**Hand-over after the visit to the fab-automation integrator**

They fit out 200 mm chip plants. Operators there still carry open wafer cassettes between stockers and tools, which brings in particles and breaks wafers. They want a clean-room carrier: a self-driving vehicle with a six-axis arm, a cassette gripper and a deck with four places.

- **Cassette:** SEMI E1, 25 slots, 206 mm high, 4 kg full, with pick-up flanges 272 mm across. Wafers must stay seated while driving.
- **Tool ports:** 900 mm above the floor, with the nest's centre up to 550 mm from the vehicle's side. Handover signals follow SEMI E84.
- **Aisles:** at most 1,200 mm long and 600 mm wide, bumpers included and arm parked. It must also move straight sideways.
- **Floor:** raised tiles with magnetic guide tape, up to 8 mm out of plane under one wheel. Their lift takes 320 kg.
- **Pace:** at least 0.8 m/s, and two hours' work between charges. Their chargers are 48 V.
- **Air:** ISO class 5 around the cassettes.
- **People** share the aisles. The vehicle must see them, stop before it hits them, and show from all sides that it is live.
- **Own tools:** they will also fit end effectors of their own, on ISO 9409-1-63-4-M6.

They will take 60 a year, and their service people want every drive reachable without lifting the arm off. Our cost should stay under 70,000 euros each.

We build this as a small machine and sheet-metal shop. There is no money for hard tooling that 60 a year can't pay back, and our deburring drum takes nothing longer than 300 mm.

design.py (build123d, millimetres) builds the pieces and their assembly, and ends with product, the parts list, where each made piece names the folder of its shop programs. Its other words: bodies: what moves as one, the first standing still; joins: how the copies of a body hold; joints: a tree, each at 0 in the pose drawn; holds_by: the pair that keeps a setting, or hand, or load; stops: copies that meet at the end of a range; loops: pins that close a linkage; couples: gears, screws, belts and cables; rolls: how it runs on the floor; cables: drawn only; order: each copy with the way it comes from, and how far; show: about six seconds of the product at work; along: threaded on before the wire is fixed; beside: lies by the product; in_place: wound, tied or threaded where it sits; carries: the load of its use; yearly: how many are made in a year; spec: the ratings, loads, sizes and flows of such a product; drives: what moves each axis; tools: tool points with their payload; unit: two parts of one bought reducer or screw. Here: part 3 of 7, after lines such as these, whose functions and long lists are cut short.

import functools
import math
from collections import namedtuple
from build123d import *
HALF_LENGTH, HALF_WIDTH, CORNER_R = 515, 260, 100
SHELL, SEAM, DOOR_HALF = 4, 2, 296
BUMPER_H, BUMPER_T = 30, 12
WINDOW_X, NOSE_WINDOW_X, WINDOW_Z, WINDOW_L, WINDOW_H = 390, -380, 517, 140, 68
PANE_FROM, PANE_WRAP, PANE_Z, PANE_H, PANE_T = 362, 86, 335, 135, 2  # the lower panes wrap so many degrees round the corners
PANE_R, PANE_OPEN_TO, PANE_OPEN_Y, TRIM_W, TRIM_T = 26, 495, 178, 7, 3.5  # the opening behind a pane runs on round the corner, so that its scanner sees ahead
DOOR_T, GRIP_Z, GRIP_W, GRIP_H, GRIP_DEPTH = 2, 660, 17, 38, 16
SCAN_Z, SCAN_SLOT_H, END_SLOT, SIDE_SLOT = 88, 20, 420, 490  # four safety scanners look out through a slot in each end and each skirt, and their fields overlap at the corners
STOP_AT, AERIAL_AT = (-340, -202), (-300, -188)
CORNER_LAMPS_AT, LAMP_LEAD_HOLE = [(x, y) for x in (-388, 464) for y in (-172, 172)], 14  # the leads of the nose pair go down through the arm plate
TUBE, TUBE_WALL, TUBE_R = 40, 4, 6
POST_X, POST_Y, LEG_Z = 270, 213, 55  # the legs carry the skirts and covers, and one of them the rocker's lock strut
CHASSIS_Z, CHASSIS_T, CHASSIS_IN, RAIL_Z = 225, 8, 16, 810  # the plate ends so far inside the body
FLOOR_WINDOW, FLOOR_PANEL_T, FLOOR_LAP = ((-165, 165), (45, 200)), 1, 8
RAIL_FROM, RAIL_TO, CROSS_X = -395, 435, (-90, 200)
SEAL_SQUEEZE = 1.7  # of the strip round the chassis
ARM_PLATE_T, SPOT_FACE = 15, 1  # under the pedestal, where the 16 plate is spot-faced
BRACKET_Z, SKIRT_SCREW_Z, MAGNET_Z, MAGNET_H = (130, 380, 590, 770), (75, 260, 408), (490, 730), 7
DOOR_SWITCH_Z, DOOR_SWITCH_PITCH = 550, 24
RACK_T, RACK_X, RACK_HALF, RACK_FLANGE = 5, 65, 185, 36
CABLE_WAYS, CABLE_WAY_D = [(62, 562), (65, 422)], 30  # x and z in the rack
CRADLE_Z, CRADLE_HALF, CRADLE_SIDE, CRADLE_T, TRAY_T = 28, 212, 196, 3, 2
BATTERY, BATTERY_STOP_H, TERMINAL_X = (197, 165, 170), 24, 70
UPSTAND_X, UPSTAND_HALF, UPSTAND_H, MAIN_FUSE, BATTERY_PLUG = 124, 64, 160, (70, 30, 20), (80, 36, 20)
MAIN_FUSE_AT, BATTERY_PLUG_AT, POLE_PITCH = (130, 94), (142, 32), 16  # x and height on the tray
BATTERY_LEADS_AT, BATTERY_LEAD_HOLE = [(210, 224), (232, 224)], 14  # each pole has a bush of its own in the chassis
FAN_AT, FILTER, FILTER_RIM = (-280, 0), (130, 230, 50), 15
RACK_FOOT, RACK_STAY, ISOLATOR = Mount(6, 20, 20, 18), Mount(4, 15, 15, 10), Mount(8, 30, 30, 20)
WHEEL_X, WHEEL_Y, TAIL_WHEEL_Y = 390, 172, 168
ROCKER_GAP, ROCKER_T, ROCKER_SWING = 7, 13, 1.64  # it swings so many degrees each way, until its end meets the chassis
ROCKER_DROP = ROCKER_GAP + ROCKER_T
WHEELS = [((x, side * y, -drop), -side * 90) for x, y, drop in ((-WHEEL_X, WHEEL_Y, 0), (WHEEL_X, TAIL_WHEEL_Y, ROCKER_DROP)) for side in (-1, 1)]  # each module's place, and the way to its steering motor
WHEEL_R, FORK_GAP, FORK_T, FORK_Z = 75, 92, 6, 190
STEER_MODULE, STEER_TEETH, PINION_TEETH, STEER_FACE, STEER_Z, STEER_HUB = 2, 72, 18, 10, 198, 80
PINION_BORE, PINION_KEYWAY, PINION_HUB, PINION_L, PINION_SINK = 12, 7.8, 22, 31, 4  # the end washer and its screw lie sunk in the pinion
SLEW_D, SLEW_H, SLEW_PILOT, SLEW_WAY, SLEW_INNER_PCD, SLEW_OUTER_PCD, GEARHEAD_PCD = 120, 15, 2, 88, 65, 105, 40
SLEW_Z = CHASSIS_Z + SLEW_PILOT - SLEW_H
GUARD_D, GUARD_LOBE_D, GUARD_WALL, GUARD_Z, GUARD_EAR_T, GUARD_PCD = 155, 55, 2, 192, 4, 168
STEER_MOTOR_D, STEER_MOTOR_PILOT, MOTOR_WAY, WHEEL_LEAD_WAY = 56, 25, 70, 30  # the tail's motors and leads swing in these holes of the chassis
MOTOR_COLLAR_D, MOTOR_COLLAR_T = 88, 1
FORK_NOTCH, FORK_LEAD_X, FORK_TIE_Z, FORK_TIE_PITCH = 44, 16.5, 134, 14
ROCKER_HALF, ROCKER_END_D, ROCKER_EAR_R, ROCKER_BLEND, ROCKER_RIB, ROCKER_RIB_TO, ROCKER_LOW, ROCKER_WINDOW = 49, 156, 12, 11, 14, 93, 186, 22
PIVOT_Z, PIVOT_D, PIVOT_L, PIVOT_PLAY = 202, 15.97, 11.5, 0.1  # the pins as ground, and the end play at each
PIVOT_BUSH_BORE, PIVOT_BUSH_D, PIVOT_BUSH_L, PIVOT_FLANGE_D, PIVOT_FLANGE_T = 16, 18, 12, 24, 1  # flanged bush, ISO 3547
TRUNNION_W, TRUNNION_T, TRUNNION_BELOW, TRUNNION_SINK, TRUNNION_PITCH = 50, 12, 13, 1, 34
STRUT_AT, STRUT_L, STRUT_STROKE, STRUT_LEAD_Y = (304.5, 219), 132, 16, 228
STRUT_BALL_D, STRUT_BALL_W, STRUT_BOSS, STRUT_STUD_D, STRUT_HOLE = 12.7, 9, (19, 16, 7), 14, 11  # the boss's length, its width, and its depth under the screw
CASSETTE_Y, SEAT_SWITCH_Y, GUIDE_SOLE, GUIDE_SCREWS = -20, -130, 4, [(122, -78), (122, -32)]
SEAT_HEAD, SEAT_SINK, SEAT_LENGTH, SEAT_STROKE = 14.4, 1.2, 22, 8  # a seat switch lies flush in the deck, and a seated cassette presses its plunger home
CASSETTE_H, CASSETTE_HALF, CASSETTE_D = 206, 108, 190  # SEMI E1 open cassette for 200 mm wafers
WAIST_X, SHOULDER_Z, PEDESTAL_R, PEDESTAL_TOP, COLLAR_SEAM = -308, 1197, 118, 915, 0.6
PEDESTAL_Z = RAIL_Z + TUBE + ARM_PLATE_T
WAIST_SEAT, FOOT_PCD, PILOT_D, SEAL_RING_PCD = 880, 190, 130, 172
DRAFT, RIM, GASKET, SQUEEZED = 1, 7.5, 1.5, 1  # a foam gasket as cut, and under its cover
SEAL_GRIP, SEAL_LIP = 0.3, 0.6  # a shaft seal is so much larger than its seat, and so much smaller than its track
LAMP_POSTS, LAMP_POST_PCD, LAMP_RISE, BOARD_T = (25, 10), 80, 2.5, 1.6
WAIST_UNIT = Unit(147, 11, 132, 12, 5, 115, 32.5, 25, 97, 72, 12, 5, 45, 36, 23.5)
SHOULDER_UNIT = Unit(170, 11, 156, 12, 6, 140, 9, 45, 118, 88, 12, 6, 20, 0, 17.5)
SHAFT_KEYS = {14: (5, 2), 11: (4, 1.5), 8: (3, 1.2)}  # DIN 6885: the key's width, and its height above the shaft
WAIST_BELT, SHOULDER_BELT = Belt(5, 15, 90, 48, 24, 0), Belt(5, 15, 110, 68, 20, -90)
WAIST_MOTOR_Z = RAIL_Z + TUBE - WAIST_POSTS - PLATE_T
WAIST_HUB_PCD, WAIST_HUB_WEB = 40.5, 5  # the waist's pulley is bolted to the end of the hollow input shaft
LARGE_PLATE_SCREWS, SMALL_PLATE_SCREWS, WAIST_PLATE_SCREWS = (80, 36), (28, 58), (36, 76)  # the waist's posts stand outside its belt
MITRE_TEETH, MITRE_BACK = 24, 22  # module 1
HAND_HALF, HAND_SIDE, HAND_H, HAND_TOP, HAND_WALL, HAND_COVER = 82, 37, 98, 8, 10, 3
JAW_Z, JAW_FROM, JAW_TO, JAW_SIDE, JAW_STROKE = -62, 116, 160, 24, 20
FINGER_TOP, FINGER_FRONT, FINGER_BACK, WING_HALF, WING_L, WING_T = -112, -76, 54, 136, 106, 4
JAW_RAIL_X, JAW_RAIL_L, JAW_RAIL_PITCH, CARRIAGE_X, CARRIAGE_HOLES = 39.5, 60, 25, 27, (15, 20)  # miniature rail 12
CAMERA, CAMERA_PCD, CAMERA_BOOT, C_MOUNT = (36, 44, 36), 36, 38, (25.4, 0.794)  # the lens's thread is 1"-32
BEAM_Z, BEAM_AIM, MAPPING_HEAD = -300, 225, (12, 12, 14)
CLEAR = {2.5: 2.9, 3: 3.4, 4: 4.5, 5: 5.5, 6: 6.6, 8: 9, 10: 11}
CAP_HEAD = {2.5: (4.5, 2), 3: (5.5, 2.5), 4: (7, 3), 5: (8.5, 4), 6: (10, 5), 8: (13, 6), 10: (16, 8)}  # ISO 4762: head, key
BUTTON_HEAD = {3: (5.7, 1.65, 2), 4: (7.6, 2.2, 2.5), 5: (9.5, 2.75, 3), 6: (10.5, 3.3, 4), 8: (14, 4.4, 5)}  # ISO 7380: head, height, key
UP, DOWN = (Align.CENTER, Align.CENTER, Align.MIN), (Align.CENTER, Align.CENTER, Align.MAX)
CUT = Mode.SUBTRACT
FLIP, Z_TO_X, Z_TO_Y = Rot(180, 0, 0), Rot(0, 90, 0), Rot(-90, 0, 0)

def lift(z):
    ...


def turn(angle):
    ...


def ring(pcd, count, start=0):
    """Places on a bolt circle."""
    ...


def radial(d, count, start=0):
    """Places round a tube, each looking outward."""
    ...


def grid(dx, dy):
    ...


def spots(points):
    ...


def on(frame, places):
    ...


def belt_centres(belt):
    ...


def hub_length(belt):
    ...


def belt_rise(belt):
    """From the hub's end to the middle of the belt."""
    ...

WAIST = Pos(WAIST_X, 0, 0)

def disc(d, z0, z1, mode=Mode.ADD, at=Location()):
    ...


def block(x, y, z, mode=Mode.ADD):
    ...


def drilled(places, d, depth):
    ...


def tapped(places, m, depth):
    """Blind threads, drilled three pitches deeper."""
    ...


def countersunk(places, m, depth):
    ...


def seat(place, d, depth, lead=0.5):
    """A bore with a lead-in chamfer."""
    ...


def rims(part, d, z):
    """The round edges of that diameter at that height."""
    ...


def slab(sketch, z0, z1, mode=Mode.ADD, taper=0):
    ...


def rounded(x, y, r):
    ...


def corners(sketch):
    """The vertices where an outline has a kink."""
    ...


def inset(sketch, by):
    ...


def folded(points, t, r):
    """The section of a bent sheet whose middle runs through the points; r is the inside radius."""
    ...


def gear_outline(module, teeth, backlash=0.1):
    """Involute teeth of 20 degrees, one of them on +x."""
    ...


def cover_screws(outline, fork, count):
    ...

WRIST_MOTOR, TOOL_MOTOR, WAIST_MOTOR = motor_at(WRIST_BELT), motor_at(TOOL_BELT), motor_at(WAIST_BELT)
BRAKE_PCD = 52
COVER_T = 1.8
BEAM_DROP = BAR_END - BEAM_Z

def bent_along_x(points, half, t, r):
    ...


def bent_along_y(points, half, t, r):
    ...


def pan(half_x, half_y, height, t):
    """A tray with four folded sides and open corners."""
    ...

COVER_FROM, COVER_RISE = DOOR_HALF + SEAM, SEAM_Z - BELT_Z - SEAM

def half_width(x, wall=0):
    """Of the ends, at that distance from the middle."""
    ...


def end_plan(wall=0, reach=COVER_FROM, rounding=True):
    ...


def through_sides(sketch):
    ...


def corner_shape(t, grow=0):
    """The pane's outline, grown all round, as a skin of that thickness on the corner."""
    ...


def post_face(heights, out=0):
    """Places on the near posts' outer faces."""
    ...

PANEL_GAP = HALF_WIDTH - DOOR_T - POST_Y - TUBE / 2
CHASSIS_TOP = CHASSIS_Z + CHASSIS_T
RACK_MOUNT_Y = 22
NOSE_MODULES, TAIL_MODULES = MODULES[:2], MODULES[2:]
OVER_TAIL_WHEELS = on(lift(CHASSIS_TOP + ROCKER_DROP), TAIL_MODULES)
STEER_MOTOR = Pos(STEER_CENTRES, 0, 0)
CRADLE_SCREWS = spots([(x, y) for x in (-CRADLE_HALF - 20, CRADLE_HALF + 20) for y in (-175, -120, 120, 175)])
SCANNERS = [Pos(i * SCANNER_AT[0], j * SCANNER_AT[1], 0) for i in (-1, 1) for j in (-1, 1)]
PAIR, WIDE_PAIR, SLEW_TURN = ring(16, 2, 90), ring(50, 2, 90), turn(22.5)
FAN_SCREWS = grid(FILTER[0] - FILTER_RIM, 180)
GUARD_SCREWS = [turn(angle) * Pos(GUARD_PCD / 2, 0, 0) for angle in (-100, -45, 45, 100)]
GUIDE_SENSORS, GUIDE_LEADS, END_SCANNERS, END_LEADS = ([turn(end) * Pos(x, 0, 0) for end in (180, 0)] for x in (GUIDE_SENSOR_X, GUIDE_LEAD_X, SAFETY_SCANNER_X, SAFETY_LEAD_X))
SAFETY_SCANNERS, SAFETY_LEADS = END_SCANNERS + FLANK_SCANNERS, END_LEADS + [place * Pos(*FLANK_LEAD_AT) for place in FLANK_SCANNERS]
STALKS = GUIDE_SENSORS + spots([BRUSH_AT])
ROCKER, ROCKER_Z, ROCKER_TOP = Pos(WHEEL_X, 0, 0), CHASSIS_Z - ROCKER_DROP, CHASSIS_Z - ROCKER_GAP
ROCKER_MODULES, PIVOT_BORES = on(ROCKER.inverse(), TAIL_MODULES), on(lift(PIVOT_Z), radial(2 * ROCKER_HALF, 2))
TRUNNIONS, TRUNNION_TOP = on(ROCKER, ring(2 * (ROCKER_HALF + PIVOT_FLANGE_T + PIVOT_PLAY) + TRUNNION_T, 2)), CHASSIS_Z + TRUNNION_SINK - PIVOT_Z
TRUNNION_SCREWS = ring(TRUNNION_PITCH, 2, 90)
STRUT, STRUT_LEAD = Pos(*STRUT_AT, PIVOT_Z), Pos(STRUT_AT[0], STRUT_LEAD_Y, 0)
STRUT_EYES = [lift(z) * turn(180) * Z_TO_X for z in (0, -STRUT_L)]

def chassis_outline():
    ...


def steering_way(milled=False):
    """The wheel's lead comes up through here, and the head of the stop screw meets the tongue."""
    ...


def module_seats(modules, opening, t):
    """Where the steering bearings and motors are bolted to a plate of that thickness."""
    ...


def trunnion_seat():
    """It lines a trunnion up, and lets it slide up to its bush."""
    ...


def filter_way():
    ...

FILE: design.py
def make_chassis():
    top, under = lift(CHASSIS_TOP), lift(CHASSIS_Z)
    with BuildPart() as plate:
        slab(chassis_outline(), CHASSIS_Z, CHASSIS_TOP)
        for side in (0, 180):
            slab(turn(side) * rounded(*FLOOR_WINDOW, 25), CHASSIS_Z, CHASSIS_TOP, CUT)
        slab(Pos(*FAN_AT) * filter_way(), CHASSIS_Z, CHASSIS_TOP, CUT)
        module_seats(NOSE_MODULES, steering_way(), CHASSIS_T)
        drilled([top * module * place for module in NOSE_MODULES for place in GUARD_SCREWS], 4, CHASSIS_T)
        for place in TRUNNIONS:
            slab(place * trunnion_seat(), CHASSIS_Z, CHASSIS_Z + TRUNNION_SINK, CUT)
        drilled([top * place * screw for place in TRUNNIONS for screw in TRUNNION_SCREWS], CLEAR[6], CHASSIS_T)
        drilled([place * STEER_MOTOR for place in OVER_TAIL_WHEELS], MOTOR_WAY, CHASSIS_T)
        drilled(OVER_TAIL_WHEELS, WHEEL_LEAD_WAY, CHASSIS_T)
        drilled(on(top, CRADLE_SCREWS), 8, CHASSIS_T)
        drilled([top * Pos(x, RACK_MOUNT_Y) for x in CROSS_X], RACK_FOOT.m, CHASSIS_T)
        drilled(on(top * Pos(*FAN_AT), FAN_SCREWS), 5, CHASSIS_T)
        countersunk([under * spot * place * FLIP for spot in SCANNERS for place in PAIR], 5, CHASSIS_T)
        drilled([top * spot * place for spot in STALKS for place in PAIR] + [top * spot * place for spot in SAFETY_SCANNERS for place in WIDE_PAIR], CLEAR[5], CHASSIS_T)
        drilled(on(top, GUIDE_LEADS + SAFETY_LEADS + [STRUT_LEAD]), 12, CHASSIS_T)
        drilled(on(top, spots(BATTERY_LEADS_AT)), BATTERY_LEAD_HOLE, CHASSIS_T)
    return plate.part


STRUT_FACE = STRUT_AT[0] + STRUT_BALL_W / 2 - WHEEL_X


def rocker_outline():
    corner = Vector(STRUT_FACE, STRUT_AT[1] + STRUT_BOSS[1] / 2)
    with BuildSketch() as plan:
        Rectangle(2 * ROCKER_HALF, 2 * TAIL_WHEEL_Y)
        with Locations(*ROCKER_MODULES):
            Circle(ROCKER_END_D / 2)
        with Locations(*[module * screw * Pos((ROCKER_END_D - GUARD_PCD) / 2, 0, 0) for module in ROCKER_MODULES for screw in GUARD_SCREWS]):
            Circle(ROCKER_EAR_R)
        with Locations(corner):
            Rectangle(-corner.X, corner.Y - TAIL_WHEEL_Y - ROCKER_EAR_R, align=(Align.MIN, Align.MAX))
        fillet(plan.vertices().sort_by_distance(corner)[0], 2)
        fillet(corners(plan), ROCKER_BLEND)
    return plan.sketch


def rocker_ribs():
    """The two ribs and the strut's boss under the rocker; they run out over its edge."""
    (length, width, _), out = STRUT_BOSS, 50
    with BuildSketch() as ribs:
        add(rounded((ROCKER_HALF - ROCKER_RIB, ROCKER_HALF + out), (-ROCKER_RIB_TO, ROCKER_RIB_TO), 3))
        mirror(about=Plane.YZ)
        add(rounded((STRUT_FACE - out, STRUT_FACE + length), (STRUT_AT[1] - width / 2, STRUT_AT[1] + width / 2 + out), width / 2))
    return ribs.sketch


def rocker_window():
    """The guide sensor's stalk and two leads pass here."""
    inside = ROCKER_HALF - ROCKER_RIB
    return rounded((-inside, inside), (-ROCKER_WINDOW, ROCKER_WINDOW), 7)


def make_rocker():
    """Carries both tail wheel modules, and swings about the vehicle's length on two bushes."""
    with BuildPart() as rocker:
        slab(rocker_outline(), ROCKER_Z, ROCKER_TOP)
        slab(rocker_outline() & rocker_ribs(), ROCKER_LOW, ROCKER_Z)
        disc(3 * STRUT_BOSS[1], ROCKER_LOW, PIVOT_Z - STRUT_BOSS[2], CUT, Pos(STRUT_FACE, STRUT_AT[1]))  # room for the strut's neck
        slab(rocker_window(), ROCKER_Z, ROCKER_TOP, CUT)
        module_seats(ROCKER_MODULES, steering_way(True), ROCKER_T)
        for module in ROCKER_MODULES:
            drilled([module * STEER_MOTOR * lift(CHASSIS_Z + ROCKER_T)], STEER_MOTOR_D + 1, ROCKER_T - CHASSIS_T)
            seat(module * STEER_MOTOR * lift(CHASSIS_TOP), STEER_MOTOR_PILOT, CHASSIS_T)
        tapped([lift(CHASSIS_Z) * module * screw * FLIP for module in ROCKER_MODULES for screw in GUARD_SCREWS], 4, 8)
        for place in PIVOT_BORES:
            seat(place, PIVOT_BUSH_D, ROCKER_RIB, 1)
        tapped([Pos(STRUT_FACE, STRUT_AT[1], PIVOT_Z) * STRUT_EYES[0]], 6, 13)
    return rocker.part


def make_rocker_trunnion():
    half = TRUNNION_T / 2
    with BuildPart() as trunnion:
        block((-TRUNNION_W / 2, TRUNNION_W / 2), (-TRUNNION_BELOW, TRUNNION_TOP), (-half, half))
        fillet(trunnion.edges().filter_by(Axis.Z).group_by(Axis.Y)[0], 10)
        disc(PIVOT_D, half, half + PIVOT_L)
        chamfer(rims(trunnion, PIVOT_D, half + PIVOT_L), 0.5)
        tapped(on(Z_TO_Y * lift(TRUNNION_TOP) * turn(90), TRUNNION_SCREWS), 6, 11)
    return trunnion.part


def make_motor_collar():
    """Shuts the chassis round a tail steering motor, and gives as the rocker swings."""
    return washer(STEER_MOTOR_D - SEAL_LIP, MOTOR_COLLAR_D, MOTOR_COLLAR_T)


def make_floor_panel():
    """Shuts a window of the chassis, so that the body's air leaves through the filter alone."""
    with BuildPart() as panel:
        slab(rounded(*[(low - FLOOR_LAP, high + FLOOR_LAP) for low, high in FLOOR_WINDOW], 25), 0, FLOOR_PANEL_T)
    return panel.part


WAIST_PLATE = WAIST * WAIST_MOTOR
ARM_PLATE_CLAMPS = on(WAIST, grid(160, 260))  # they hold the frame on the mill


def make_arm_plate():
    top, side = lift(PEDESTAL_Z), POST_Y + 10
    half = [(-432, -160), (-380, -side), (-172, -side), (-172, -80), (-144, -52)]
    with BuildPart() as plate:
        with BuildSketch(Plane.XY.offset(RAIL_Z + TUBE)) as outline:
            Polygon(*half, *[(x, -y) for x, y in half[::-1]], align=None)
            fillet(outline.vertices(), 10)
            add(rounded((STOP_AT[0] - 24, AERIAL_AT[0] + 16), (-side - 20, AERIAL_AT[1] + 16), 12), mode=CUT)
        extrude(amount=ARM_PLATE_T + SPOT_FACE)
        drilled([top * WAIST * lift(SPOT_FACE)], 2 * PEDESTAL_R + 2, SPOT_FACE)  # faced, bored and drilled after welding
        seat(top * WAIST, PILOT_D, ARM_PLATE_T)
        drilled(on(top * WAIST, ring(FOOT_PCD, 8, 22.5)), CLEAR[10], ARM_PLATE_T)
        drilled(on(top * WAIST_PLATE * lift(SPOT_FACE), grid(*WAIST_PLATE_SCREWS)), 4, ARM_PLATE_T + SPOT_FACE)
        drilled(on(top * lift(SPOT_FACE), ARM_PLATE_CLAMPS), CLEAR[8], ARM_PLATE_T + SPOT_FACE)
        drilled(on(top * lift(SPOT_FACE), spots(CORNER_LAMPS_AT[:2])), LAMP_LEAD_HOLE, ARM_PLATE_T + SPOT_FACE)
    return plate.part

LOCK_SCREWS = spots([(x, y) for x in (-50, 50) for y in (-BATTERY[1] - 12, BATTERY[1] + 12)])
TRAY_Z, TRAY_SIDE = CRADLE_Z + CRADLE_T, BATTERY[1] + 29
FUSE_SEAT, PLUG_SEAT = (Pos(x, TRAY_SIDE, z) * Z_TO_Y for x, z in (MAIN_FUSE_AT, BATTERY_PLUG_AT))  # on the tray's upstand
TRAY_UNIT_SCREWS = ring(40, 2)


def make_battery_cradle():
    x, low, high = CRADLE_HALF - CRADLE_T / 2, CRADLE_Z + CRADLE_T / 2, CHASSIS_Z - CRADLE_T / 2
    with BuildPart() as cradle:
        bent_along_y([(-x - 36, high), (-x, high), (-x, low), (x, low), (x, high), (x + 36, high)], CRADLE_SIDE, CRADLE_T, CRADLE_T)
        slab(Pos(*FAN_AT) * filter_way(), CHASSIS_Z - CRADLE_T, CHASSIS_Z, CUT)  # the fan blows past this flange
        for y in ((-155, -20), (20, 155)):  # windows, to save weight
            extrude(Plane.YZ * rounded(y, (CRADLE_Z + 40, CHASSIS_Z - 35), 20), amount=CRADLE_HALF, both=True, mode=CUT)
        drilled(on(lift(CHASSIS_Z), CRADLE_SCREWS), CLEAR[8], CRADLE_T)
        drilled(on(lift(TRAY_Z), LOCK_SCREWS), 8.7, CRADLE_T)  # for clinch nuts M6
    return cradle.part


def make_battery_tray():
    """It is wired on the bench. Its two upstands have slots to pull it by, and one carries the main fuse and the plug; a flank scanner hangs between them."""
    with BuildPart() as tray:
        pan(BATTERY[0] + 5, TRAY_SIDE, 30, TRAY_T)
        with BuildSketch(Plane.XZ.offset(-TRAY_SIDE)):
            for x in (-UPSTAND_X, UPSTAND_X):
                add(rounded((x - UPSTAND_HALF, x + UPSTAND_HALF), (10, UPSTAND_H), 10))
                add(rounded((x - 45, x + 45), (UPSTAND_H - 45, UPSTAND_H - 17), 12), mode=CUT)
        extrude(amount=TRAY_T)
        drilled(on(lift(TRAY_T), LOCK_SCREWS), CLEAR[6], TRAY_T)
        drilled(on(FUSE_SEAT, TRAY_UNIT_SCREWS) + on(PLUG_SEAT, TRAY_UNIT_SCREWS), CLEAR[4], TRAY_T)
    return tray.part


def make_battery_stop():
    with BuildPart() as bar:
        block((-150, 150), (BATTERY[1] + 0.3, BATTERY[1] + 24), (0, BATTERY_STOP_H))
        drilled([lift(BATTERY_STOP_H) * place for place in LOCK_SCREWS if place.position.Y > 0], CLEAR[6], BATTERY_STOP_H)
    return bar.part


FORK_SCREWS = [place for place in ring(SLEW_INNER_PCD, 8) if abs(place.position.Y) > 1]  # three to each half
SHORT_FORK_Z = FORK_Z - ROCKER_DROP


def make_wheel_fork(height=FORK_Z):
    """One half; the wheel's lead goes up between the two."""
    side, top = (FORK_GAP + FORK_T) / 2, height - FORK_T / 2
    with BuildPart() as fork:
        bent_along_x([(-side, WHEEL_R - 18), (-side, top), (-11, top)], 42, FORK_T, 8)
        with BuildSketch() as taper:
            Polygon((20, WHEEL_R - 18), (42, WHEEL_R - 18), (42, height - 50), align=None)
            mirror(about=Plane.YZ)
            add(rounded((-6.1, 6.1), (0, WHEEL_R + 8), 3))  # takes the axle's flats
        through_sides(taper.sketch)
        drilled(on(lift(height), FORK_SCREWS), CLEAR[5], FORK_T)
    return fork.part


def make_short_wheel_fork():
    """A half under the rocker. The lead is tied to its side, clear of the tyre, and turns up through the notch."""
    with BuildPart() as fork:
        add(make_wheel_fork(SHORT_FORK_Z))
        chamfer(fork.edges().filter_by(Axis.Y).group_by(Axis.Z)[0].sort_by(Axis.X)[1:3], 1)  # leads the axle in
        drilled([lift(SHORT_FORK_Z)], FORK_NOTCH, FORK_T)
        drilled(on(Pos(-FORK_LEAD_X, -FORK_GAP / 2, FORK_TIE_Z) * Z_TO_Y, ring(FORK_TIE_PITCH, 2)), CLEAR[5], FORK_T)
    return fork.part


def make_steering_gear():
    foot, top = FORK_Z - STEER_Z, SLEW_Z - STEER_Z
    with BuildPart() as gear:
        slab(gear_outline(STEER_MODULE, STEER_TEETH), 0, STEER_FACE)
        disc(STEER_HUB, foot, top)
        disc(54.96, 0, top + 3)  # pilot in the bearing
        chamfer(rims(gear, 54.96, top + 3), 0.5)
        disc(36, foot, top + 3, CUT)
        drilled(on(lift(top), FORK_SCREWS), CLEAR[5], top - foot)
    return gear.part


def make_gear_guard():
    """Shuts in the steering gears and their grease; what they shed stays in it."""
    with BuildPart() as guard:
        for at, d in ((Location(), GUARD_D), (STEER_MOTOR, GUARD_LOBE_D)):
            disc(d, GUARD_Z, CHASSIS_Z, at=at)
        for place in GUARD_SCREWS:
            slab(place * rounded((-12, 6), (-6, 6), 4), CHASSIS_Z - GUARD_EAR_T, CHASSIS_Z)
        for at, d in ((Location(), GUARD_D), (STEER_MOTOR, GUARD_LOBE_D)):
            disc(d - 2 * GUARD_WALL, GUARD_Z + 3, CHASSIS_Z, CUT, at)
        disc(STEER_HUB + 2, GUARD_Z, CHASSIS_Z, CUT)
        drilled(on(lift(CHASSIS_Z), GUARD_SCREWS), CLEAR[4], GUARD_EAR_T)
    return guard.part


def make_steering_pinion():
    """Keyed (DIN 6885, 4 x 4), and drawn against the shaft's shoulder by an end screw."""
    key = KEYS[PINION_BORE][0]
    with BuildPart() as pinion:
        slab(gear_outline(STEER_MODULE, PINION_TEETH), 0, STEER_FACE)
        disc(PINION_HUB, 0, PINION_L)
        seat(lift(PINION_L), PINION_BORE + 0.02, PINION_L)
        disc(PINION_BORE + 6, 0, PINION_SINK, CUT)
        block((0, PINION_KEYWAY), (-key / 2, key / 2), (0, PINION_L), CUT)
    return pinion.part


# The units on the rack: width, height, depth, and their places (side, x, z)
RACK_UNITS = {
    "amplifier": ((60, 150, 120), [(-1, -75, 685), (-1, 0, 685), (-1, 75, 685), (1, -50, 665), (1, 25, 665), (1, 100, 665), (1, 200, 480)]),
    "controller": ((80, 150, 110), [(-1, 190, 685), (1, 178, 665)]),
    "vision": ((110, 110, 40), [(-1, -50, 500)]),
    "converter": ((110, 90, 45), [(-1, -50, 340), (-1, 75, 340)]),
    "radio": ((70, 90, 30), [(-1, 190, 340)]),
    "relay": ((45, 100, 110), [(1, -70, 480)]),
    "contactor": ((55, 80, 60), [(1, 20, 480), (1, 110, 480), (1, 165, 330)]),
    "jaw driver": ((50, 80, 30), [(1, -80, 350)]),
    "release": ((50, 70, 40), [(-1, 45, 490)]),
    "branch": ((35, 90, 40), [(1, 104, 360)]),
    "isolator": ((65, 80, 60), [(1, 20, 360)]),
}
BOARD_SIZE, BOARD_SCREWS = (120, 80), grid(110, 70)
SUPPLY_PLUG, CONTROL_PLUG, FAN_PLUG = (-50, -16), (-32, 31), (50, -16)


def on_rack(side, x, z):
    return Pos(x, side * RACK_T / 2, z) * turn(90 + 90 * side) * Rot(90, 0, 0)


BOARD = on_rack(-1, 150, 500)


def rack_places(kind):
    return [on_rack(*place) for place in RACK_UNITS[kind][1]]


def ear_screws(kind):
    return ring(RACK_UNITS[kind][0][1] + 12, 2, 90)


RACK_SCREWS = [place * screw for kind in RACK_UNITS for place in rack_places(kind) for screw in ear_screws(kind)]
RACK_LOW, RACK_HIGH = CHASSIS_TOP + RACK_FOOT.height, RAIL_Z - RACK_STAY.height
GROMMETS = [on_rack(-1, x, z) for x, z in CABLE_WAYS]


def make_rack():
    low, high = RACK_LOW + RACK_T / 2, RACK_HIGH - RACK_T / 2
    with BuildPart() as rack:
        with BuildSketch(Plane.YZ.offset(RACK_X - RACK_HALF)):
            add(folded([(RACK_FLANGE, low), (0, low), (0, high), (RACK_FLANGE, high)], RACK_T, 1.5 * RACK_T))
        extrude(amount=2 * RACK_HALF)
        for mount, z in ((RACK_FOOT, RACK_LOW), (RACK_STAY, RACK_HIGH - RACK_T)):  # open slots: the rack slides on to the studs
            with BuildSketch(Plane.XY.offset(z)):
                with Locations(*[(x, RACK_MOUNT_Y + RACK_FLANGE / 2) for x in CROSS_X]):
                    SlotCenterToCenter(RACK_FLANGE, CLEAR[mount.m] + 0.5, rotation=90)
            extrude(amount=RACK_T, mode=CUT)
        drilled(RACK_SCREWS, 4, RACK_T)
        drilled(on(BOARD, BOARD_SCREWS), 3, RACK_T)
        drilled(GROMMETS, CABLE_WAY_D, RACK_T)
    return rack.part


def make_power_board():
    with BuildPart() as board:
        slab(rounded((-BOARD_SIZE[0] / 2, BOARD_SIZE[0] / 2), (-BOARD_SIZE[1] / 2, BOARD_SIZE[1] / 2), 3), 0, BOARD_T)
        drilled(on(lift(BOARD_T), BOARD_SCREWS), 3.2, BOARD_T)
    return board.part


# ======== Bought: fasteners
def hexagon(across, z0, z1, mode=Mode.ADD):
    with BuildSketch() as flats:
        RegularPolygon(across / 2, 6, major_radius=False)
    slab(flats.sketch, z0, z1, mode)


@functools.cache
def cap_screw(m, length):
    with BuildPart() as screw:
        disc(CAP_HEAD[m][0], 0, m)
        disc(m, -length, 0)
        hexagon(CAP_HEAD[m][1], m, 0.45 * m, CUT)
    return screw.part


@functools.cache
def button_screw(m, length):
    head, height, key = BUTTON_HEAD[m]
    with BuildPart() as screw:
        Cone(head / 2, 0.65 * key, height, align=UP)
        disc(m, -length, 0)
        hexagon(key, height, 0.3 * height, CUT)
    return screw.part


@functools.cache
def flat_screw(m, length):
    with BuildPart() as screw:
        Cone(m / 2, 1.12 * m, 0.62 * m, align=DOWN)
        disc(m, -length, 0)
        hexagon(BUTTON_HEAD[m][2], 0, -0.4 * m, CUT)
    return screw.part


@functools.cache
def set_screw(m, length):
    with BuildPart() as screw:
        disc(m, -length, 0)
        hexagon(m / 2, 0, -length / 2, CUT)
    return screw.part


def tapping_screw():
    with BuildPart() as screw:
        disc(7.5, 0, 2.8)
        disc(3.9, -9.5, 0)
    return screw.part


@functools.cache
def nut(m, across, height):
    with BuildPart() as piece:
        hexagon(across, 0, height)
        disc(m, 0, height, CUT)
    return piece.part


@functools.cache
def lock_nut(m, across, height, total):
    with BuildPart() as piece:
        hexagon(across, 0, height)
        disc(0.9 * across, height, total)
        disc(m, 0, total, CUT)
    return piece.part


def flange_nut(m, across, height, flange, edge):
    with BuildPart() as piece:
        hexagon(across, 0, height)
        disc(flange, 0, edge)
        disc(m, 0, height, CUT)
    return piece.part


@functools.cache
def clinch_nut():
    with BuildPart() as piece:
        disc(11, 0, 4)
        disc(8.7, -0.9, 0)
        disc(6, -0.9, 4, CUT)
    return piece.part


def washer(bore, d, height):
    """Also any plain ring: a seal, a bush, a bearing's ring, a rotor."""
    with BuildPart() as piece:
        disc(d, 0, height)
        disc(bore, 0, height, CUT)
    return piece.part


def shaft_seal(bore, d, width):
    """As it is before it goes in."""
    return washer(bore - SEAL_LIP, d + SEAL_GRIP, width)


def grommet(hole, bore, panel):
    with BuildPart() as piece:
        disc(hole, -panel, 0)
        for z in (0, -panel - 2):
            disc(hole + 5, z, z + 2)
        disc(bore, -panel - 2, 2, CUT)
    return piece.part


def push_in_grommet(hole, bore, plate):
    """For plate that is too thick for a groove."""
    with BuildPart() as piece:
        disc(hole + 0.4, -plate, 0)
        disc(hole + 5, 0, 2)
        disc(bore, -plate, 2, CUT)
    return piece.part


def inner_ring(bore, d, width):
    return washer(bore, bore + 0.42 * (d - bore), width)


def outer_ring(bore, d, width):
    return washer(bore + 0.42 * (d - bore) + 0.2, d, width)


@functools.cache
def standoff(m, length, stud, across):
    """Male at the foot, female at the top."""
    with BuildPart() as post:
        hexagon(across, 0, length)
        disc(m, -stud, 0)
        drilled([lift(length)], m, min(2.5 * m, length / 2 + 1))
    return post.part


def rubber_buffer(mount, studs):
    """With a stud at both ends, or with a stud and a tapped hole."""
    with BuildPart() as buffer:
        disc(mount.d, 0, mount.height)
        disc(mount.m, -mount.stud, mount.height + mount.stud * (studs - 1))
        if studs == 1:
            drilled([lift(mount.height)], mount.m, mount.m)
    return buffer.part


def pin(d, length):
    with BuildPart() as piece:
        disc(d, 0, length)
    return piece.part


# ======== Bought: drives
def unit_housing(unit):
    with BuildPart() as case:
        disc(unit.body, -unit.depth, unit.out - 3)
        chamfer(case.edges().filter_by(GeomType.CIRCLE), 0.8)
        disc(unit.od, 0, unit.flange)
        drilled(on(lift(unit.flange), ring(unit.pcd, unit.screws)), unit.m + 0.5, unit.flange)
        disc(unit.out_d + 0.4, 2, unit.out, CUT)  # the output turns in here, on its crossed rollers
        disc(unit.shaft + 0.4, -unit.depth, 2, CUT)
        if unit == SHOULDER_UNIT:
            drilled(REDUCER_CAP_SCREWS, 3, 8)
    return case.part


def unit_output(unit):
    with BuildPart() as output:
        disc(unit.out_d, 2.2, unit.out)
        chamfer(output.edges().filter_by(GeomType.CIRCLE), 0.5)
        drilled(on(lift(unit.out), ring(unit.out_pcd, unit.out_screws)), unit.out_m, 2 * unit.out_m)
        disc(unit.shaft + 0.4, 0, unit.out if unit.bore else 8, CUT)
    return output.part


KEYS = {20: (6, 2.6, 8), 12: (4, 1.6, 5), 10: (3, 1.2, 4)}  # DIN 6885 key's width and height above the shaft, and the end thread
WAIST_HUB_SCREWS = on(lift(-WAIST_UNIT.depth - WAIST_UNIT.tail) * FLIP, ring(WAIST_HUB_PCD, 6))
REDUCER_CAP_SCREWS = on(lift(-SHOULDER_UNIT.depth) * FLIP, ring(SHOULDER_UNIT.body - 11, 14))  # round the shoulder reducer's input cap


def unit_input(unit):
    end = -unit.depth - unit.tail
    with BuildPart() as shaft:
        disc(unit.shaft, end, unit.out - 1 if unit.bore else 7.8)
        if unit.bore:
            disc(unit.bore, end, unit.out, CUT)
            if unit == WAIST_UNIT:
                drilled(WAIST_HUB_SCREWS, 3, 7)
        elif unit.shaft in KEYS:
            width, height, m = KEYS[unit.shaft]
            disc(unit.shaft + 6, -unit.depth - 2, -unit.depth - 0.3)
            block((unit.shaft / 2 - 1, unit.shaft / 2 + height), (-width / 2, width / 2), (end + 1, -unit.depth - 3))
            drilled([lift(end) * FLIP], m, 2.5 * m)
    return shaft.part


def servo_case(servo):
    half = servo.side / 2
    with BuildPart() as case:
        slab(rounded((-half, half), (-half, half), 3), 0, -9)
        with BuildSketch(Plane.XY.offset(-9)) as stack:
            Rectangle(servo.side, servo.side)
            chamfer(stack.vertices(), servo.side / 5)
        extrude(amount=31 - servo.length)
        disc(servo.side - 4, 22 - servo.length, -servo.length)  # encoder
        block((-8, 8), (0, half), (20 - servo.length, 2 - servo.length))  # its plug and the motor's
        disc(servo.pilot, 0, 2.5)
        disc(servo.shaft + 0.2, -30, 2.5, CUT)
        drilled(ring(servo.pcd, 4, 45), servo.m, 9)
    return case.part


STEER_SHAFT_END = CHASSIS_TOP - STEER_Z - PINION_SINK - 0.5  # it stops short of the end washer


def steering_shaft():
    (width, height, m), shoulder = KEYS[PINION_BORE], CHASSIS_TOP - STEER_Z - PINION_L
    with BuildPart() as shaft:
        disc(PINION_BORE, -11.8, STEER_SHAFT_END)
        disc(PINION_BORE + 5, 2.3, shoulder)
        block((0, PINION_BORE / 2 + height), (-width / 2, width / 2), (shoulder + 2.5, STEER_SHAFT_END - 2))
        drilled([lift(STEER_SHAFT_END)], m, 2.5 * m)
    return shaft.part


def servo_shaft(servo):
    width, height = SHAFT_KEYS[servo.shaft]
    with BuildPart() as shaft:
        disc(servo.shaft, -29.8, servo.reach)
        block((0, servo.shaft / 2 + height), (-width / 2, width / 2), (5, servo.reach - 2))
    return shaft.part


HTD = {5: (1.168, 0.572, 1), 3: (0.85, 0.381, 0.58)}  # back, pitch line over the pulley, scale of the tooth
HTD_TOOTH = [(0.58, 1.942), (1.069, 1.608), (1.436, 0.969), (1.8, 0)]


def belt_shape(belt):
    r1, r2, centres = belt.large * belt.pitch / math.tau, belt.small * belt.pitch / math.tau, belt_centres(belt)
    a = math.asin((r1 - r2) / centres)
    return r1, r2, centres, a, centres * math.cos(a)


def toothed_belt(belt):
    r1, r2, centres, a, run = belt_shape(belt)
    back, land, size = HTD[belt.pitch]
    wrap = r2 * (math.pi - 2 * a)

    def point(s, h):  # s along the loop, h outside the pitch line
        if s < run:
            return (r1 + h) * math.sin(a) + s * math.cos(a), (r1 + h) * math.cos(a) - s * math.sin(a)
        if s < run + wrap:
            t = math.pi / 2 - a - (s - run) / r2
            return centres + (r2 + h) * math.cos(t), (r2 + h) * math.sin(t)
        if s < 2 * run + wrap:
            s -= run + wrap
            return centres + (r2 + h) * math.sin(a) - s * math.cos(a), -(r2 + h) * math.cos(a) - s * math.sin(a)
        t = a - math.pi / 2 - (s - 2 * run - wrap) / r1
        return (r1 + h) * math.cos(t), (r1 + h) * math.sin(t)

    half = [(size * u, -land - size * depth) for u, depth in (HTD_TOOTH[0], HTD_TOOTH[2], HTD_TOOTH[3])]
    inside = [point((k + 0.5) * belt.pitch + u, h) for k in range(belt.teeth) for u, h in [(-u, h) for u, h in half[::-1]] + half]
    (x1, y1), (x2, y2) = point(0, back), point(run, back)
    with BuildPart() as loop:
        with BuildSketch():
            with BuildLine():
                Line((x1, y1), (x2, y2))
                ThreePointArc((x2, y2), (centres + r2 + back, 0), (x2, -y2))
                Line((x2, -y2), (x1, -y1))
                ThreePointArc((x1, -y1), (-r1 - back, 0), (x1, y1))
            make_face()
            Polygon(*inside[::-1], align=None, mode=CUT)
        extrude(amount=belt.width / 2, both=True)
    return loop.part


def mesh_turns(belt):
    """The turns of the joint's pulley and of the motor's that lay their grooves under the belt's teeth."""
    r1, r2, _, a, run = belt_shape(belt)
    first = (belt.pitch / 2 - run) % belt.pitch
    return turn(belt.angle + 90 + math.degrees(belt.pitch / 2 / r1 - a)), turn(belt.angle + 90 - math.degrees(a + first / r2))


def key_screw(belt, servo, length):
    """The set screw of a motor's pulley bears on the key."""
    return lift(hub_length(belt) / 2) * radial(servo.shaft + 2 * (SHAFT_KEYS[servo.shaft][1] + length), 1)[0]


def hub_size(bore):
    return max(bore + 12, 22)


def flanged_rim(belt, teeth, start=0):
    _, land, size = HTD[belt.pitch]
    r, width = teeth * belt.pitch / math.tau - land, belt.width + 4
    groove = [(0, -1.85), (-1.2, -1.55), (-2.16, -0.7), (-2.16, 0.7), (-1.2, 1.55), (0, 1.85)]
    polar = lambda k, depth, along: Vector(r + size * depth, 0).rotate(Axis.Z, math.degrees(math.tau * k / teeth + size * along / (r + land)))
    with BuildPart() as wheel:
        with BuildSketch(Plane.XY.offset(start)):
            Polygon(*[tuple(polar(k, *corner))[:2] for k in range(teeth) for corner in groove], align=None)
        extrude(amount=width)
        for z in (start, start + width - 1):
            disc(2 * r + 4, z, z + 1)
    return wheel.part


def waist_pulley():
    """The shaft centres it, and six screws hold its web to the shaft's end."""
    width = WAIST_BELT.width + 4
    with BuildPart() as wheel:
        add(flanged_rim(WAIST_BELT, WAIST_BELT.large))
        seat(lift(width), WAIST_UNIT.shaft + 0.02, width - WAIST_HUB_WEB)
        disc(WAIST_UNIT.bore - 1, 0, WAIST_HUB_WEB, CUT)
        drilled(on(lift(WAIST_HUB_WEB), ring(WAIST_HUB_PCD, len(WAIST_HUB_SCREWS))), CLEAR[3], WAIST_HUB_WEB)
    return wheel.part


@functools.cache
def pulley(belt, teeth, bore, keyed=False):
    """With a hub and a set screw, or keyed under an end washer."""
    width, start = belt.width + 4, 0 if keyed else hub_length(belt)
    with BuildPart() as wheel:
        add(flanged_rim(belt, teeth, start))
        if keyed:
            key, height, _ = KEYS[bore]
            block((0, bore / 2 + height + 0.2), (-key / 2, key / 2), (0, width), CUT)
            drilled([lift(width)], bore + 6, 3)
            if teeth * belt.pitch < 300:
                drilled(on(lift(width), ring(2.6 * bore, 6)), 3.5, width)
        else:
            disc(hub_size(bore), 0, start)
            drilled([lift(start / 2) * radial(hub_size(bore), 1)[0]], 4, hub_size(bore) / 2)
        disc(bore, 0, start + width, CUT)
    return wheel.part


@functools.cache
def mitre_gear():
    outline = gear_outline(1, MITRE_TEETH, 0.16)
    with BuildPart() as gear:
        loft([lift(0.7 * MITRE_TEETH / 2) * scale(outline, 0.7), lift(MITRE_TEETH / 2) * outline], ruled=True)
        disc(16, MITRE_TEETH / 2, MITRE_BACK)
        disc(8, 0, MITRE_BACK, CUT)
        drilled([lift(MITRE_BACK - 4) * radial(16, 1)[0]], 3, 8)
    return gear.part


def roll_brake():
    with BuildPart() as brake:
        disc(60, 0, 20)
        disc(36.4, 0, 20, CUT)
        drilled(on(lift(20), ring(BRAKE_PCD, 3)), CLEAR[3], 20)
        block((-31, -21), (-4, 4), (0, 20), CUT)  # the leads pass here
    return brake.part


def motor_pulley(belt, servo):
    width, height = SHAFT_KEYS[servo.shaft]
    with BuildPart() as wheel:
        add(pulley(belt, belt.small, servo.shaft))
        block((0, servo.shaft / 2 + height + 0.2), (-width / 2, width / 2), (0, hub_length(belt) + belt.width + 4), CUT)
    return wheel.part


def gearmotor(d, length, pilot, pcd, count, m, shaft):
    with BuildPart() as motor:
        disc(d, 0, -0.4 * length)
        disc(d - 1, 0, -length)
        disc(pilot, 0, 2)
        disc(shaft + 0.2, -12, 2, CUT)
        drilled(ring(pcd, count, 180 / count), m, 2 * m)
    return motor.part


SLEW_SINK, AXLE_END = 5.4, 17


def slew_ring(outer):
    r, h, middle = 42.5, 4.242, SLEW_H / 2
    track = [(r + 0.25, 0), (r + 0.25, middle - h), (r + 0.25 + h, middle)] if outer else [(r - 0.25, 0), (r - 0.25, middle - h), (r, middle - h), (r + h, middle)]
    track += [(x, SLEW_H - z) for x, z in track[-2::-1]]
    d = SLEW_D if outer else 55
    with BuildPart() as race:
        with BuildSketch(Plane.XZ):
            Polygon(*(track + [(d / 2, SLEW_H), (d / 2, 0)])[::-1 if outer else 1], align=None)
        revolve(axis=Axis.Z)
        chamfer(rims(race, d, 0) + rims(race, d, SLEW_H), 0.75)
        if outer:
            drilled(on(lift(SLEW_H), ring(SLEW_OUTER_PCD, 8)), CLEAR[5], SLEW_H)
            drilled(on(lift(SLEW_H), ring(SLEW_OUTER_PCD, 8)), 9.5, SLEW_SINK)
        else:
            drilled(on(lift(SLEW_H), ring(SLEW_INNER_PCD, 8)), 5, SLEW_H)
    return race.part


def wheel_axle():
    half = FORK_GAP / 2
    with BuildPart() as axle:
        disc(12, -half - FORK_T - AXLE_END, half + FORK_T + AXLE_END)
        disc(16, -half - FORK_T + 0.5, half + FORK_T - 0.5)
        for side in (-1, 1):
            block((side * 6, side * 9), (-9, 9), (-80, 80), CUT)
        disc(30, -half, half)
        disc(90, -22, 22)  # stator, planetary gears and brake
    return axle.part


def wheel():
    with BuildPart() as tyre:
        disc(2 * WHEEL_R, -25, 25)
        fillet(tyre.edges().filter_by(GeomType.CIRCLE), 6)
        disc(112, -34, 34)
        disc(30.2, -34, 34, CUT)
        disc(90.4, -22.2, 22.2, CUT)
    return tyre.part


def rocker_bush():
    with BuildPart() as bush:
        disc(PIVOT_BUSH_D + 0.05, PIVOT_FLANGE_T - PIVOT_BUSH_L, 0)
        disc(PIVOT_FLANGE_D, 0, PIVOT_FLANGE_T)
        disc(PIVOT_BUSH_BORE, -PIVOT_BUSH_L, PIVOT_FLANGE_T, CUT)
    return bush.part


STRUT_D, STRUT_NECK, STRUT_TUBE_TO, STRUT_PISTON_Z, STRUT_ROD_D, STRUT_COIL = 22, 22, -97, -70, 8, (20, 28, -37)  # the coil's diameter, reach and height


def strut_eye(eye, toward):
    disc(20, -3.4, 3.4, at=eye)
    disc(10, eye.position.Z + toward * 8.5, eye.position.Z + toward * STRUT_NECK)
    with Locations(eye):
        Sphere(STRUT_BALL_D / 2 + 0.02, mode=CUT)


def lock_strut():
    """Its valve is shut by a spring, and the oil then holds the piston."""
    d, reach, z = STRUT_COIL
    with BuildPart() as strut:
        strut_eye(STRUT_EYES[0], -1)
        disc(STRUT_D, -STRUT_NECK, STRUT_TUBE_TO)
        disc(d, 0, reach, at=lift(z) * Z_TO_Y)
        disc(STRUT_D - 2, -5 - STRUT_STROKE / 2, 5 + STRUT_STROKE / 2, CUT, lift(STRUT_PISTON_Z))
        disc(STRUT_ROD_D + 0.06, STRUT_PISTON_Z, STRUT_TUBE_TO, CUT)
    return strut.part


def lock_strut_rod():
    with BuildPart() as rod:
        strut_eye(STRUT_EYES[1], 1)
        disc(STRUT_ROD_D, STRUT_NECK - STRUT_L, STRUT_PISTON_Z)
        disc(STRUT_D - 2.06, -5, 5, at=lift(STRUT_PISTON_Z))
    return rod.part


def lock_strut_ball():
    with BuildPart() as ball:
        Sphere(STRUT_BALL_D / 2)
        disc(2 * STRUT_BALL_D, -STRUT_BALL_W / 2, STRUT_BALL_W / 2, Mode.INTERSECT)
        disc(6, -STRUT_BALL_W / 2, STRUT_BALL_W / 2, CUT)
    return ball.part


JAW_RAIL_HOLES = [Pos(k * JAW_RAIL_PITCH, 0, 0) * FLIP for k in (-1, 0, 1)]


def guide_rail():
    length = (-JAW_RAIL_L / 2, JAW_RAIL_L / 2)
    with BuildPart() as rail:
        block(length, (-6, 6), (0, 8))
        for side in (-1, 1):
            block(length, (side * 5, side * 6), (4.5, 6.5), CUT)
        drilled(JAW_RAIL_HOLES, 4, 8)
    return rail.part


def guide_carriage():
    length = (-34.7 / 2, 34.7 / 2)
    with BuildPart() as carriage:
        block(length, (-13.5, 13.5), (3, 13))
        block(length, (-6.05, 6.05), (0, 8.05), CUT)
        for side in (-1, 1):
            block(length, (side * 5.05, side * 6.1), (4.55, 6.45))
        drilled(on(lift(13), grid(*CARRIAGE_HOLES)), 3, 3.5)
    return carriage.part


def bellows():
    length = JAW_FROM - HAND_HALF
    folds = [(26 - 3 * (k % 2), length * k / 10) for k in range(11)]
    with BuildPart() as boot:
        with BuildSketch(Plane.XZ):
            Polygon(*folds, *[(r - 2, z) for r, z in folds[::-1]], align=None)
        revolve(axis=Axis.Z)
    return boot.part


# ======== Bought: electrics and fittings
def rack_unit(kind):
    width, height, depth = RACK_UNITS[kind][0]
    with BuildPart() as unit:
        block((-width / 2, width / 2), (-height / 2, height / 2), (1.5, depth))
        for side in (-1, 1):  # it stands on its two ears
            block((-12, 12), (side * (height / 2 - 4), side * (height / 2 + 12)), (0, 3))
        drilled(on(lift(3), ear_screws(kind)), CLEAR[4], 3)
        for y in (-height / 4, height / 4):  # keyed sockets
            block((-8, 8), (y - 12, y + 12), (depth, depth + 6))
    return unit.part


def battery():
    x, y, z = BATTERY
    with BuildPart() as cell:
        slab(rounded((-x / 2, x / 2), (-y / 2, y / 2), 6), 0, z - 8)
        for side in (-1, 1):
            disc(16, z - 8, z, at=Pos(side * TERMINAL_X, 0, 0))
    return cell.part


def stalk_unit(head, stalk, height):
    """A sensor or brush on its own stalk, screwed on by the foot at z = 0."""
    with BuildPart() as unit:
        block((-stalk / 2, stalk / 2), (-14, 14), (0, height - head[2]))
        slab(rounded((-head[0] / 2, head[0] / 2), (-head[1] / 2, head[1] / 2), 3), height - head[2], height)
        drilled([place * FLIP for place in PAIR], 5, 12)
    return unit.part


def box_unit(x, y, z):
    with BuildPart() as unit:
        slab(rounded((-x / 2, x / 2), (-y / 2, y / 2), 1.5), 0, z)
    return unit.part


def tray_unit(size):
    """A fuse holder or plug, screwed on from behind."""
    with BuildPart() as unit:
        add(box_unit(*size))
        drilled([place * FLIP for place in TRAY_UNIT_SCREWS], 4, 8)
    return unit.part


def safety_scanner():
    """Hangs head down on its own mount."""
    window = CHASSIS_Z - SCAN_Z - 17
    with BuildPart() as scanner:
        add(box_unit(30, 70, window - 60))
        add(lift(window - 60) * box_unit(78, 78, 60))
        with Locations(lift(window)):
            Cone(38, 30, 34, align=UP)  # its window, all round
        drilled([place * FLIP for place in WIDE_PAIR], 5, 12)
    return scanner.part


def exhaust_filter():
    with BuildPart() as cartridge:
        add(box_unit(*FILTER))
        drilled(on(lift(FILTER[2]), FAN_SCREWS), CLEAR[5], FILTER[2])
    return cartridge.part


def exhaust_fan():
    """The blower draws through its eye, and its hood spreads the air over the filter."""
    with BuildPart() as fan:
        add(box_unit(*FILTER[:2], 3))
        slab(filter_way(), 3, 22)
        disc(96, 22, 60)
        slab(inset(filter_way(), 2), 0, 20, CUT)
        disc(76, 20, 60, CUT)
        disc(34, 22, 56)
        for k in range(4):  # the guard over the eye
            with Locations(lift(56) * turn(45 * k)):
                Box(80, 3, 4, align=UP)
        drilled(on(lift(3), FAN_SCREWS), CLEAR[5], 3)
    return fan.part


def floor_seal():
    with BuildPart() as strip:
        for end in (0, 180):
            slab(turn(end) * end_plan(SHELL - SEAL_SQUEEZE), CHASSIS_Z, CHASSIS_TOP)
        side = HALF_WIDTH - DOOR_T + SEAL_SQUEEZE
        block((-COVER_FROM, COVER_FROM), (-side, side), (CHASSIS_Z, CHASSIS_TOP))
        slab(chassis_outline(), CHASSIS_Z, CHASSIS_TOP, CUT)
    return strip.part


def pane_trim():
    with BuildPart() as trim:
        add(corner_shape(TRIM_T, TRIM_W / 2))
        add(corner_shape(PANE_T), mode=CUT)
        add(corner_shape(TRIM_T + 1, -TRIM_W / 2), mode=CUT)
    return trim.part


def panel_unit(d, panel, outside, inside):
    """A unit in a round panel hole, with its nut: the steps (d, height) outside and inside."""
    with BuildPart() as unit:
        disc(d, -panel, 0)
        for steps, z, way in ((outside, 0, 1), (inside, -panel, -1)):
            for step_d, height in steps:
                disc(step_d, z, z + way * height)
                z += way * height
    return unit.part


def seat_switch():
    with BuildPart() as body:
        Cone(SEAT_HEAD / 2 - SEAT_SINK, SEAT_HEAD / 2, SEAT_SINK, align=DOWN)
        disc(12, -SEAT_LENGTH, 0)
        disc(9.1, -2 * SEAT_STROKE - 1, 0, CUT)
    return body.part


def seat_plunger():
    with BuildPart() as plunger:
        disc(9, -SEAT_STROKE, SEAT_STROKE)
        fillet(rims(plunger, 9, SEAT_STROKE), 3)
    return plunger.part


def harness_clip():
    with BuildPart() as clip:
        block((-14, 14), (-6, 6), (0, 29))
        block((-12.5, 12.5), (-6, 6), (2, 27.5), CUT)
    return clip.part


def stop_button():
    with BuildPart() as button:
        add(panel_unit(22, SHELL, [(29, 9), (20, 6), (38, 12)], [(22, 18)]))
        fillet(rims(button, 38, 27), 8)
    return button.part


def push_button():
    return panel_unit(22, SHELL, [(29, 9), (22, 2)], [(22, 40)])


def selector():
    with BuildPart() as switch:
        add(panel_unit(22, SHELL, [(29, 9)], [(22, 55)]))
        block((-13, 13), (-3, 3), (9, 24))
    return switch.part


def aerial():
    with BuildPart() as rod:
        add(panel_unit(10, SHELL, [(17, 4)], [(10, 10)]))
        Cone(8.5, 4.5, 88, align=UP)
    return rod.part


def corner_lamp():
    """Its dome shines all round."""
    with BuildPart() as lamp:
        add(panel_unit(10, SHELL, [(18, 18)], [(10, 10)]))
        fillet(rims(lamp, 18, 18), 6)
    return lamp.part


def camera():
    with BuildPart() as unit:
        add(box_unit(*CAMERA))
        block((0, CAMERA[0] / 2 + 5), (-19, 5), (3, 19))  # the cap of its sockets
        with Locations(lift(CAMERA[2])):
            Cone(6.5, 3.5, CAMERA_BOOT, align=UP)
        disc(C_MOUNT[0], 0, 5, CUT)
        drilled([place * FLIP for place in ring(CAMERA_PCD, 2, 90)], 3, 7)
    return unit.part


def camera_lens():
    with BuildPart() as lens:
        disc(C_MOUNT[0], -4, 0)
        disc(27.4, 0, 7)
        disc(37, 7, 42)
        chamfer(rims(lens, 37, 7) + rims(lens, 37, 42), 1)
        drilled([lift(42)], 30, 3)
    return lens.part


def mapping_sensor():
    """It is turned on its stud to aim it, and locked by a nut."""
    with BuildPart() as sensor:
        disc(5, -9, BEAM_DROP)
        add(lift(BEAM_DROP + 6 - MAPPING_HEAD[2]) * box_unit(*MAPPING_HEAD))
        drilled([Pos(MAPPING_HEAD[0] / 2, 0, BEAM_DROP) * Z_TO_X], 7, 0.5)  # its window
    return sensor.part


def led():
    with BuildPart() as lamp:
        disc(5, 0, 8.6)
        fillet(rims(lamp, 5, 8.6), 2.4)
        block((0, 2.5), (-2, 2), (-3, 0))  # its bent leads
    return lamp.part


def pot_magnet():
    with BuildPart() as magnet:
        disc(25, 0, MAGNET_H)
        disc(4, -7, 0)
    return magnet.part


DOOR_SWITCH_SCREWS = on(lift(12), ring(DOOR_SWITCH_PITCH, 2, 90))

def door_switch():
    with BuildPart() as switch:
        add(box_unit(26, 40, PANEL_GAP - 3))
        drilled(DOOR_SWITCH_SCREWS, CLEAR[4], 12)
        drilled([place * FLIP for place in DOOR_SWITCH_SCREWS], 8, PANEL_GAP)
    return switch.part


def bumper_section():
    with BuildSketch() as section:
        Polygon((0, -BUMPER_H / 2), (BUMPER_T, -BUMPER_H / 2 + 2), (BUMPER_T, BUMPER_H / 2 - 2), (0, BUMPER_H / 2), align=None)
        fillet(section.vertices().group_by(Axis.X)[-1], 5)
    return section.sketch


def bumper(end):
    with BuildPart() as strip:
        with BuildLine() as path:
            if end:
                FilletPolyline((COVER_FROM, -HALF_WIDTH), *[(HALF_LENGTH, side * half_width(HALF_LENGTH)) for side in (-1, 1)], (COVER_FROM, HALF_WIDTH), radius=CORNER_R)
            else:
                Line((-DOOR_HALF, -HALF_WIDTH), (DOOR_HALF, -HALF_WIDTH))
        heading = path.line % 0
        sweep(Plane(path.line @ 0, heading.cross(Vector(0, 0, 1)), -heading) * bumper_section(), path.line)
    return strip.part


def cassette():
    half, depth, leg, base = CASSETTE_HALF, CASSETTE_D, 66, 8
    side = [(half, 0), (half, -108), (leg, -165), (leg, -depth)]
    plan = lambda wall, back: [(x - wall, min(y + wall / 2, 0) if y > -depth else back) for x, y in side]
    closed = lambda points: points[::-1] + [(-x, y) for x, y in points]
    with BuildPart() as carrier:
        with BuildSketch():
            Polygon(*closed(plan(0, -depth)), align=None)
        extrude(amount=CASSETTE_H)
        with BuildSketch(Plane.XY.offset(base)):
            Polygon(*closed(plan(6, -depth)), align=None)
        extrude(amount=CASSETTE_H - base - 4, mode=CUT)
        for z in (0, CASSETTE_H - base):  # the end walls are cut back between the legs
            slab(rounded((6 - leg, leg - 6), (-depth - 20, 14 - depth), 10), z, z + base, CUT)
        slab(rounded((-70, 70), (-85, 30), 25), 0, base, CUT)  # open up to the H-bar
        block((-half, half), (-85, 0), (0, GUIDE_SOLE), CUT)  # which stands proud of the end wall
        for way in (-1, 1):
            slab(rounded(sorted((way * (half - 12), way * WING_HALF)), (-WING_L, 0), 5), CASSETTE_H - WING_T, CASSETTE_H)
            block((way * (half - 2), way * (half + 9)), (-6, 0), (45, CASSETTE_H))
            block((way * (half - 30), way * (half - 27)), (-125, -5), (CASSETTE_H, CASSETTE_H + 12))
            block((way * (half - 3), way * (half + 1)), (-92, -28), (45, CASSETTE_H - 35), CUT)
        with Locations(*[(way * (leg - 6), 14 - depth, 27 + 6.35 * k) for way in (-1, 1) for k in range(25)]):  # 25 slots
            Box(7, 30, 2.5, mode=CUT)
    return carrier.part


def gland(bore):
    """With no bore, a blanking plug."""
    with BuildPart() as fitting:
        hexagon(15, 0, 5)
        disc(12, -8, 0)
        if bore:
            disc(bore, -8, 5, CUT)
    return fitting.part


# ======== Places
def on_wheels(place):
    return [Pos(at) * place for at, _ in WHEELS]


def unit_seat(fork, unit):
    return lift(fork.floor + unit.flange) * FLIP


def pulley_z(fork, unit):
    return fork.floor + unit.flange + unit.depth + 2


def side_screws(side):
    places, z = cover_screws(side.outline(), side.fork, side.screws), side.fork.face
    return on(lift(z + GASKET), places) + [lift(-z - SQUEEZED - COVER_T) * place * FLIP for place in places]


AXLES = [Pos(x, y, WHEEL_R) * Z_TO_Y for (x, y, _), _ in WHEELS]
WAIST_BELT_Z = WAIST_MOTOR_Z + 4 + belt_rise(WAIST_BELT)
WAIST_INPUT = WAIST * mesh_turns(WAIST_BELT)[0] * lift(WAIST_SEAT)
OVER = lift(WINDOW_Z) * FLIP * lift(-WINDOW_Z)
TO_NOSE_WINDOW = Pos(-NOSE_WINDOW_X - WINDOW_X, half_width(WINDOW_X) - half_width(-NOSE_WINDOW_X), 0)  # along the drafted side
WINDOWS = [Location(), OVER, turn(180) * TO_NOSE_WINDOW, turn(180) * OVER * TO_NOSE_WINDOW]
DOOR_SWITCHES = [turn(side) * post_face([DOOR_SWITCH_Z])[1] for side in (0, 180)]
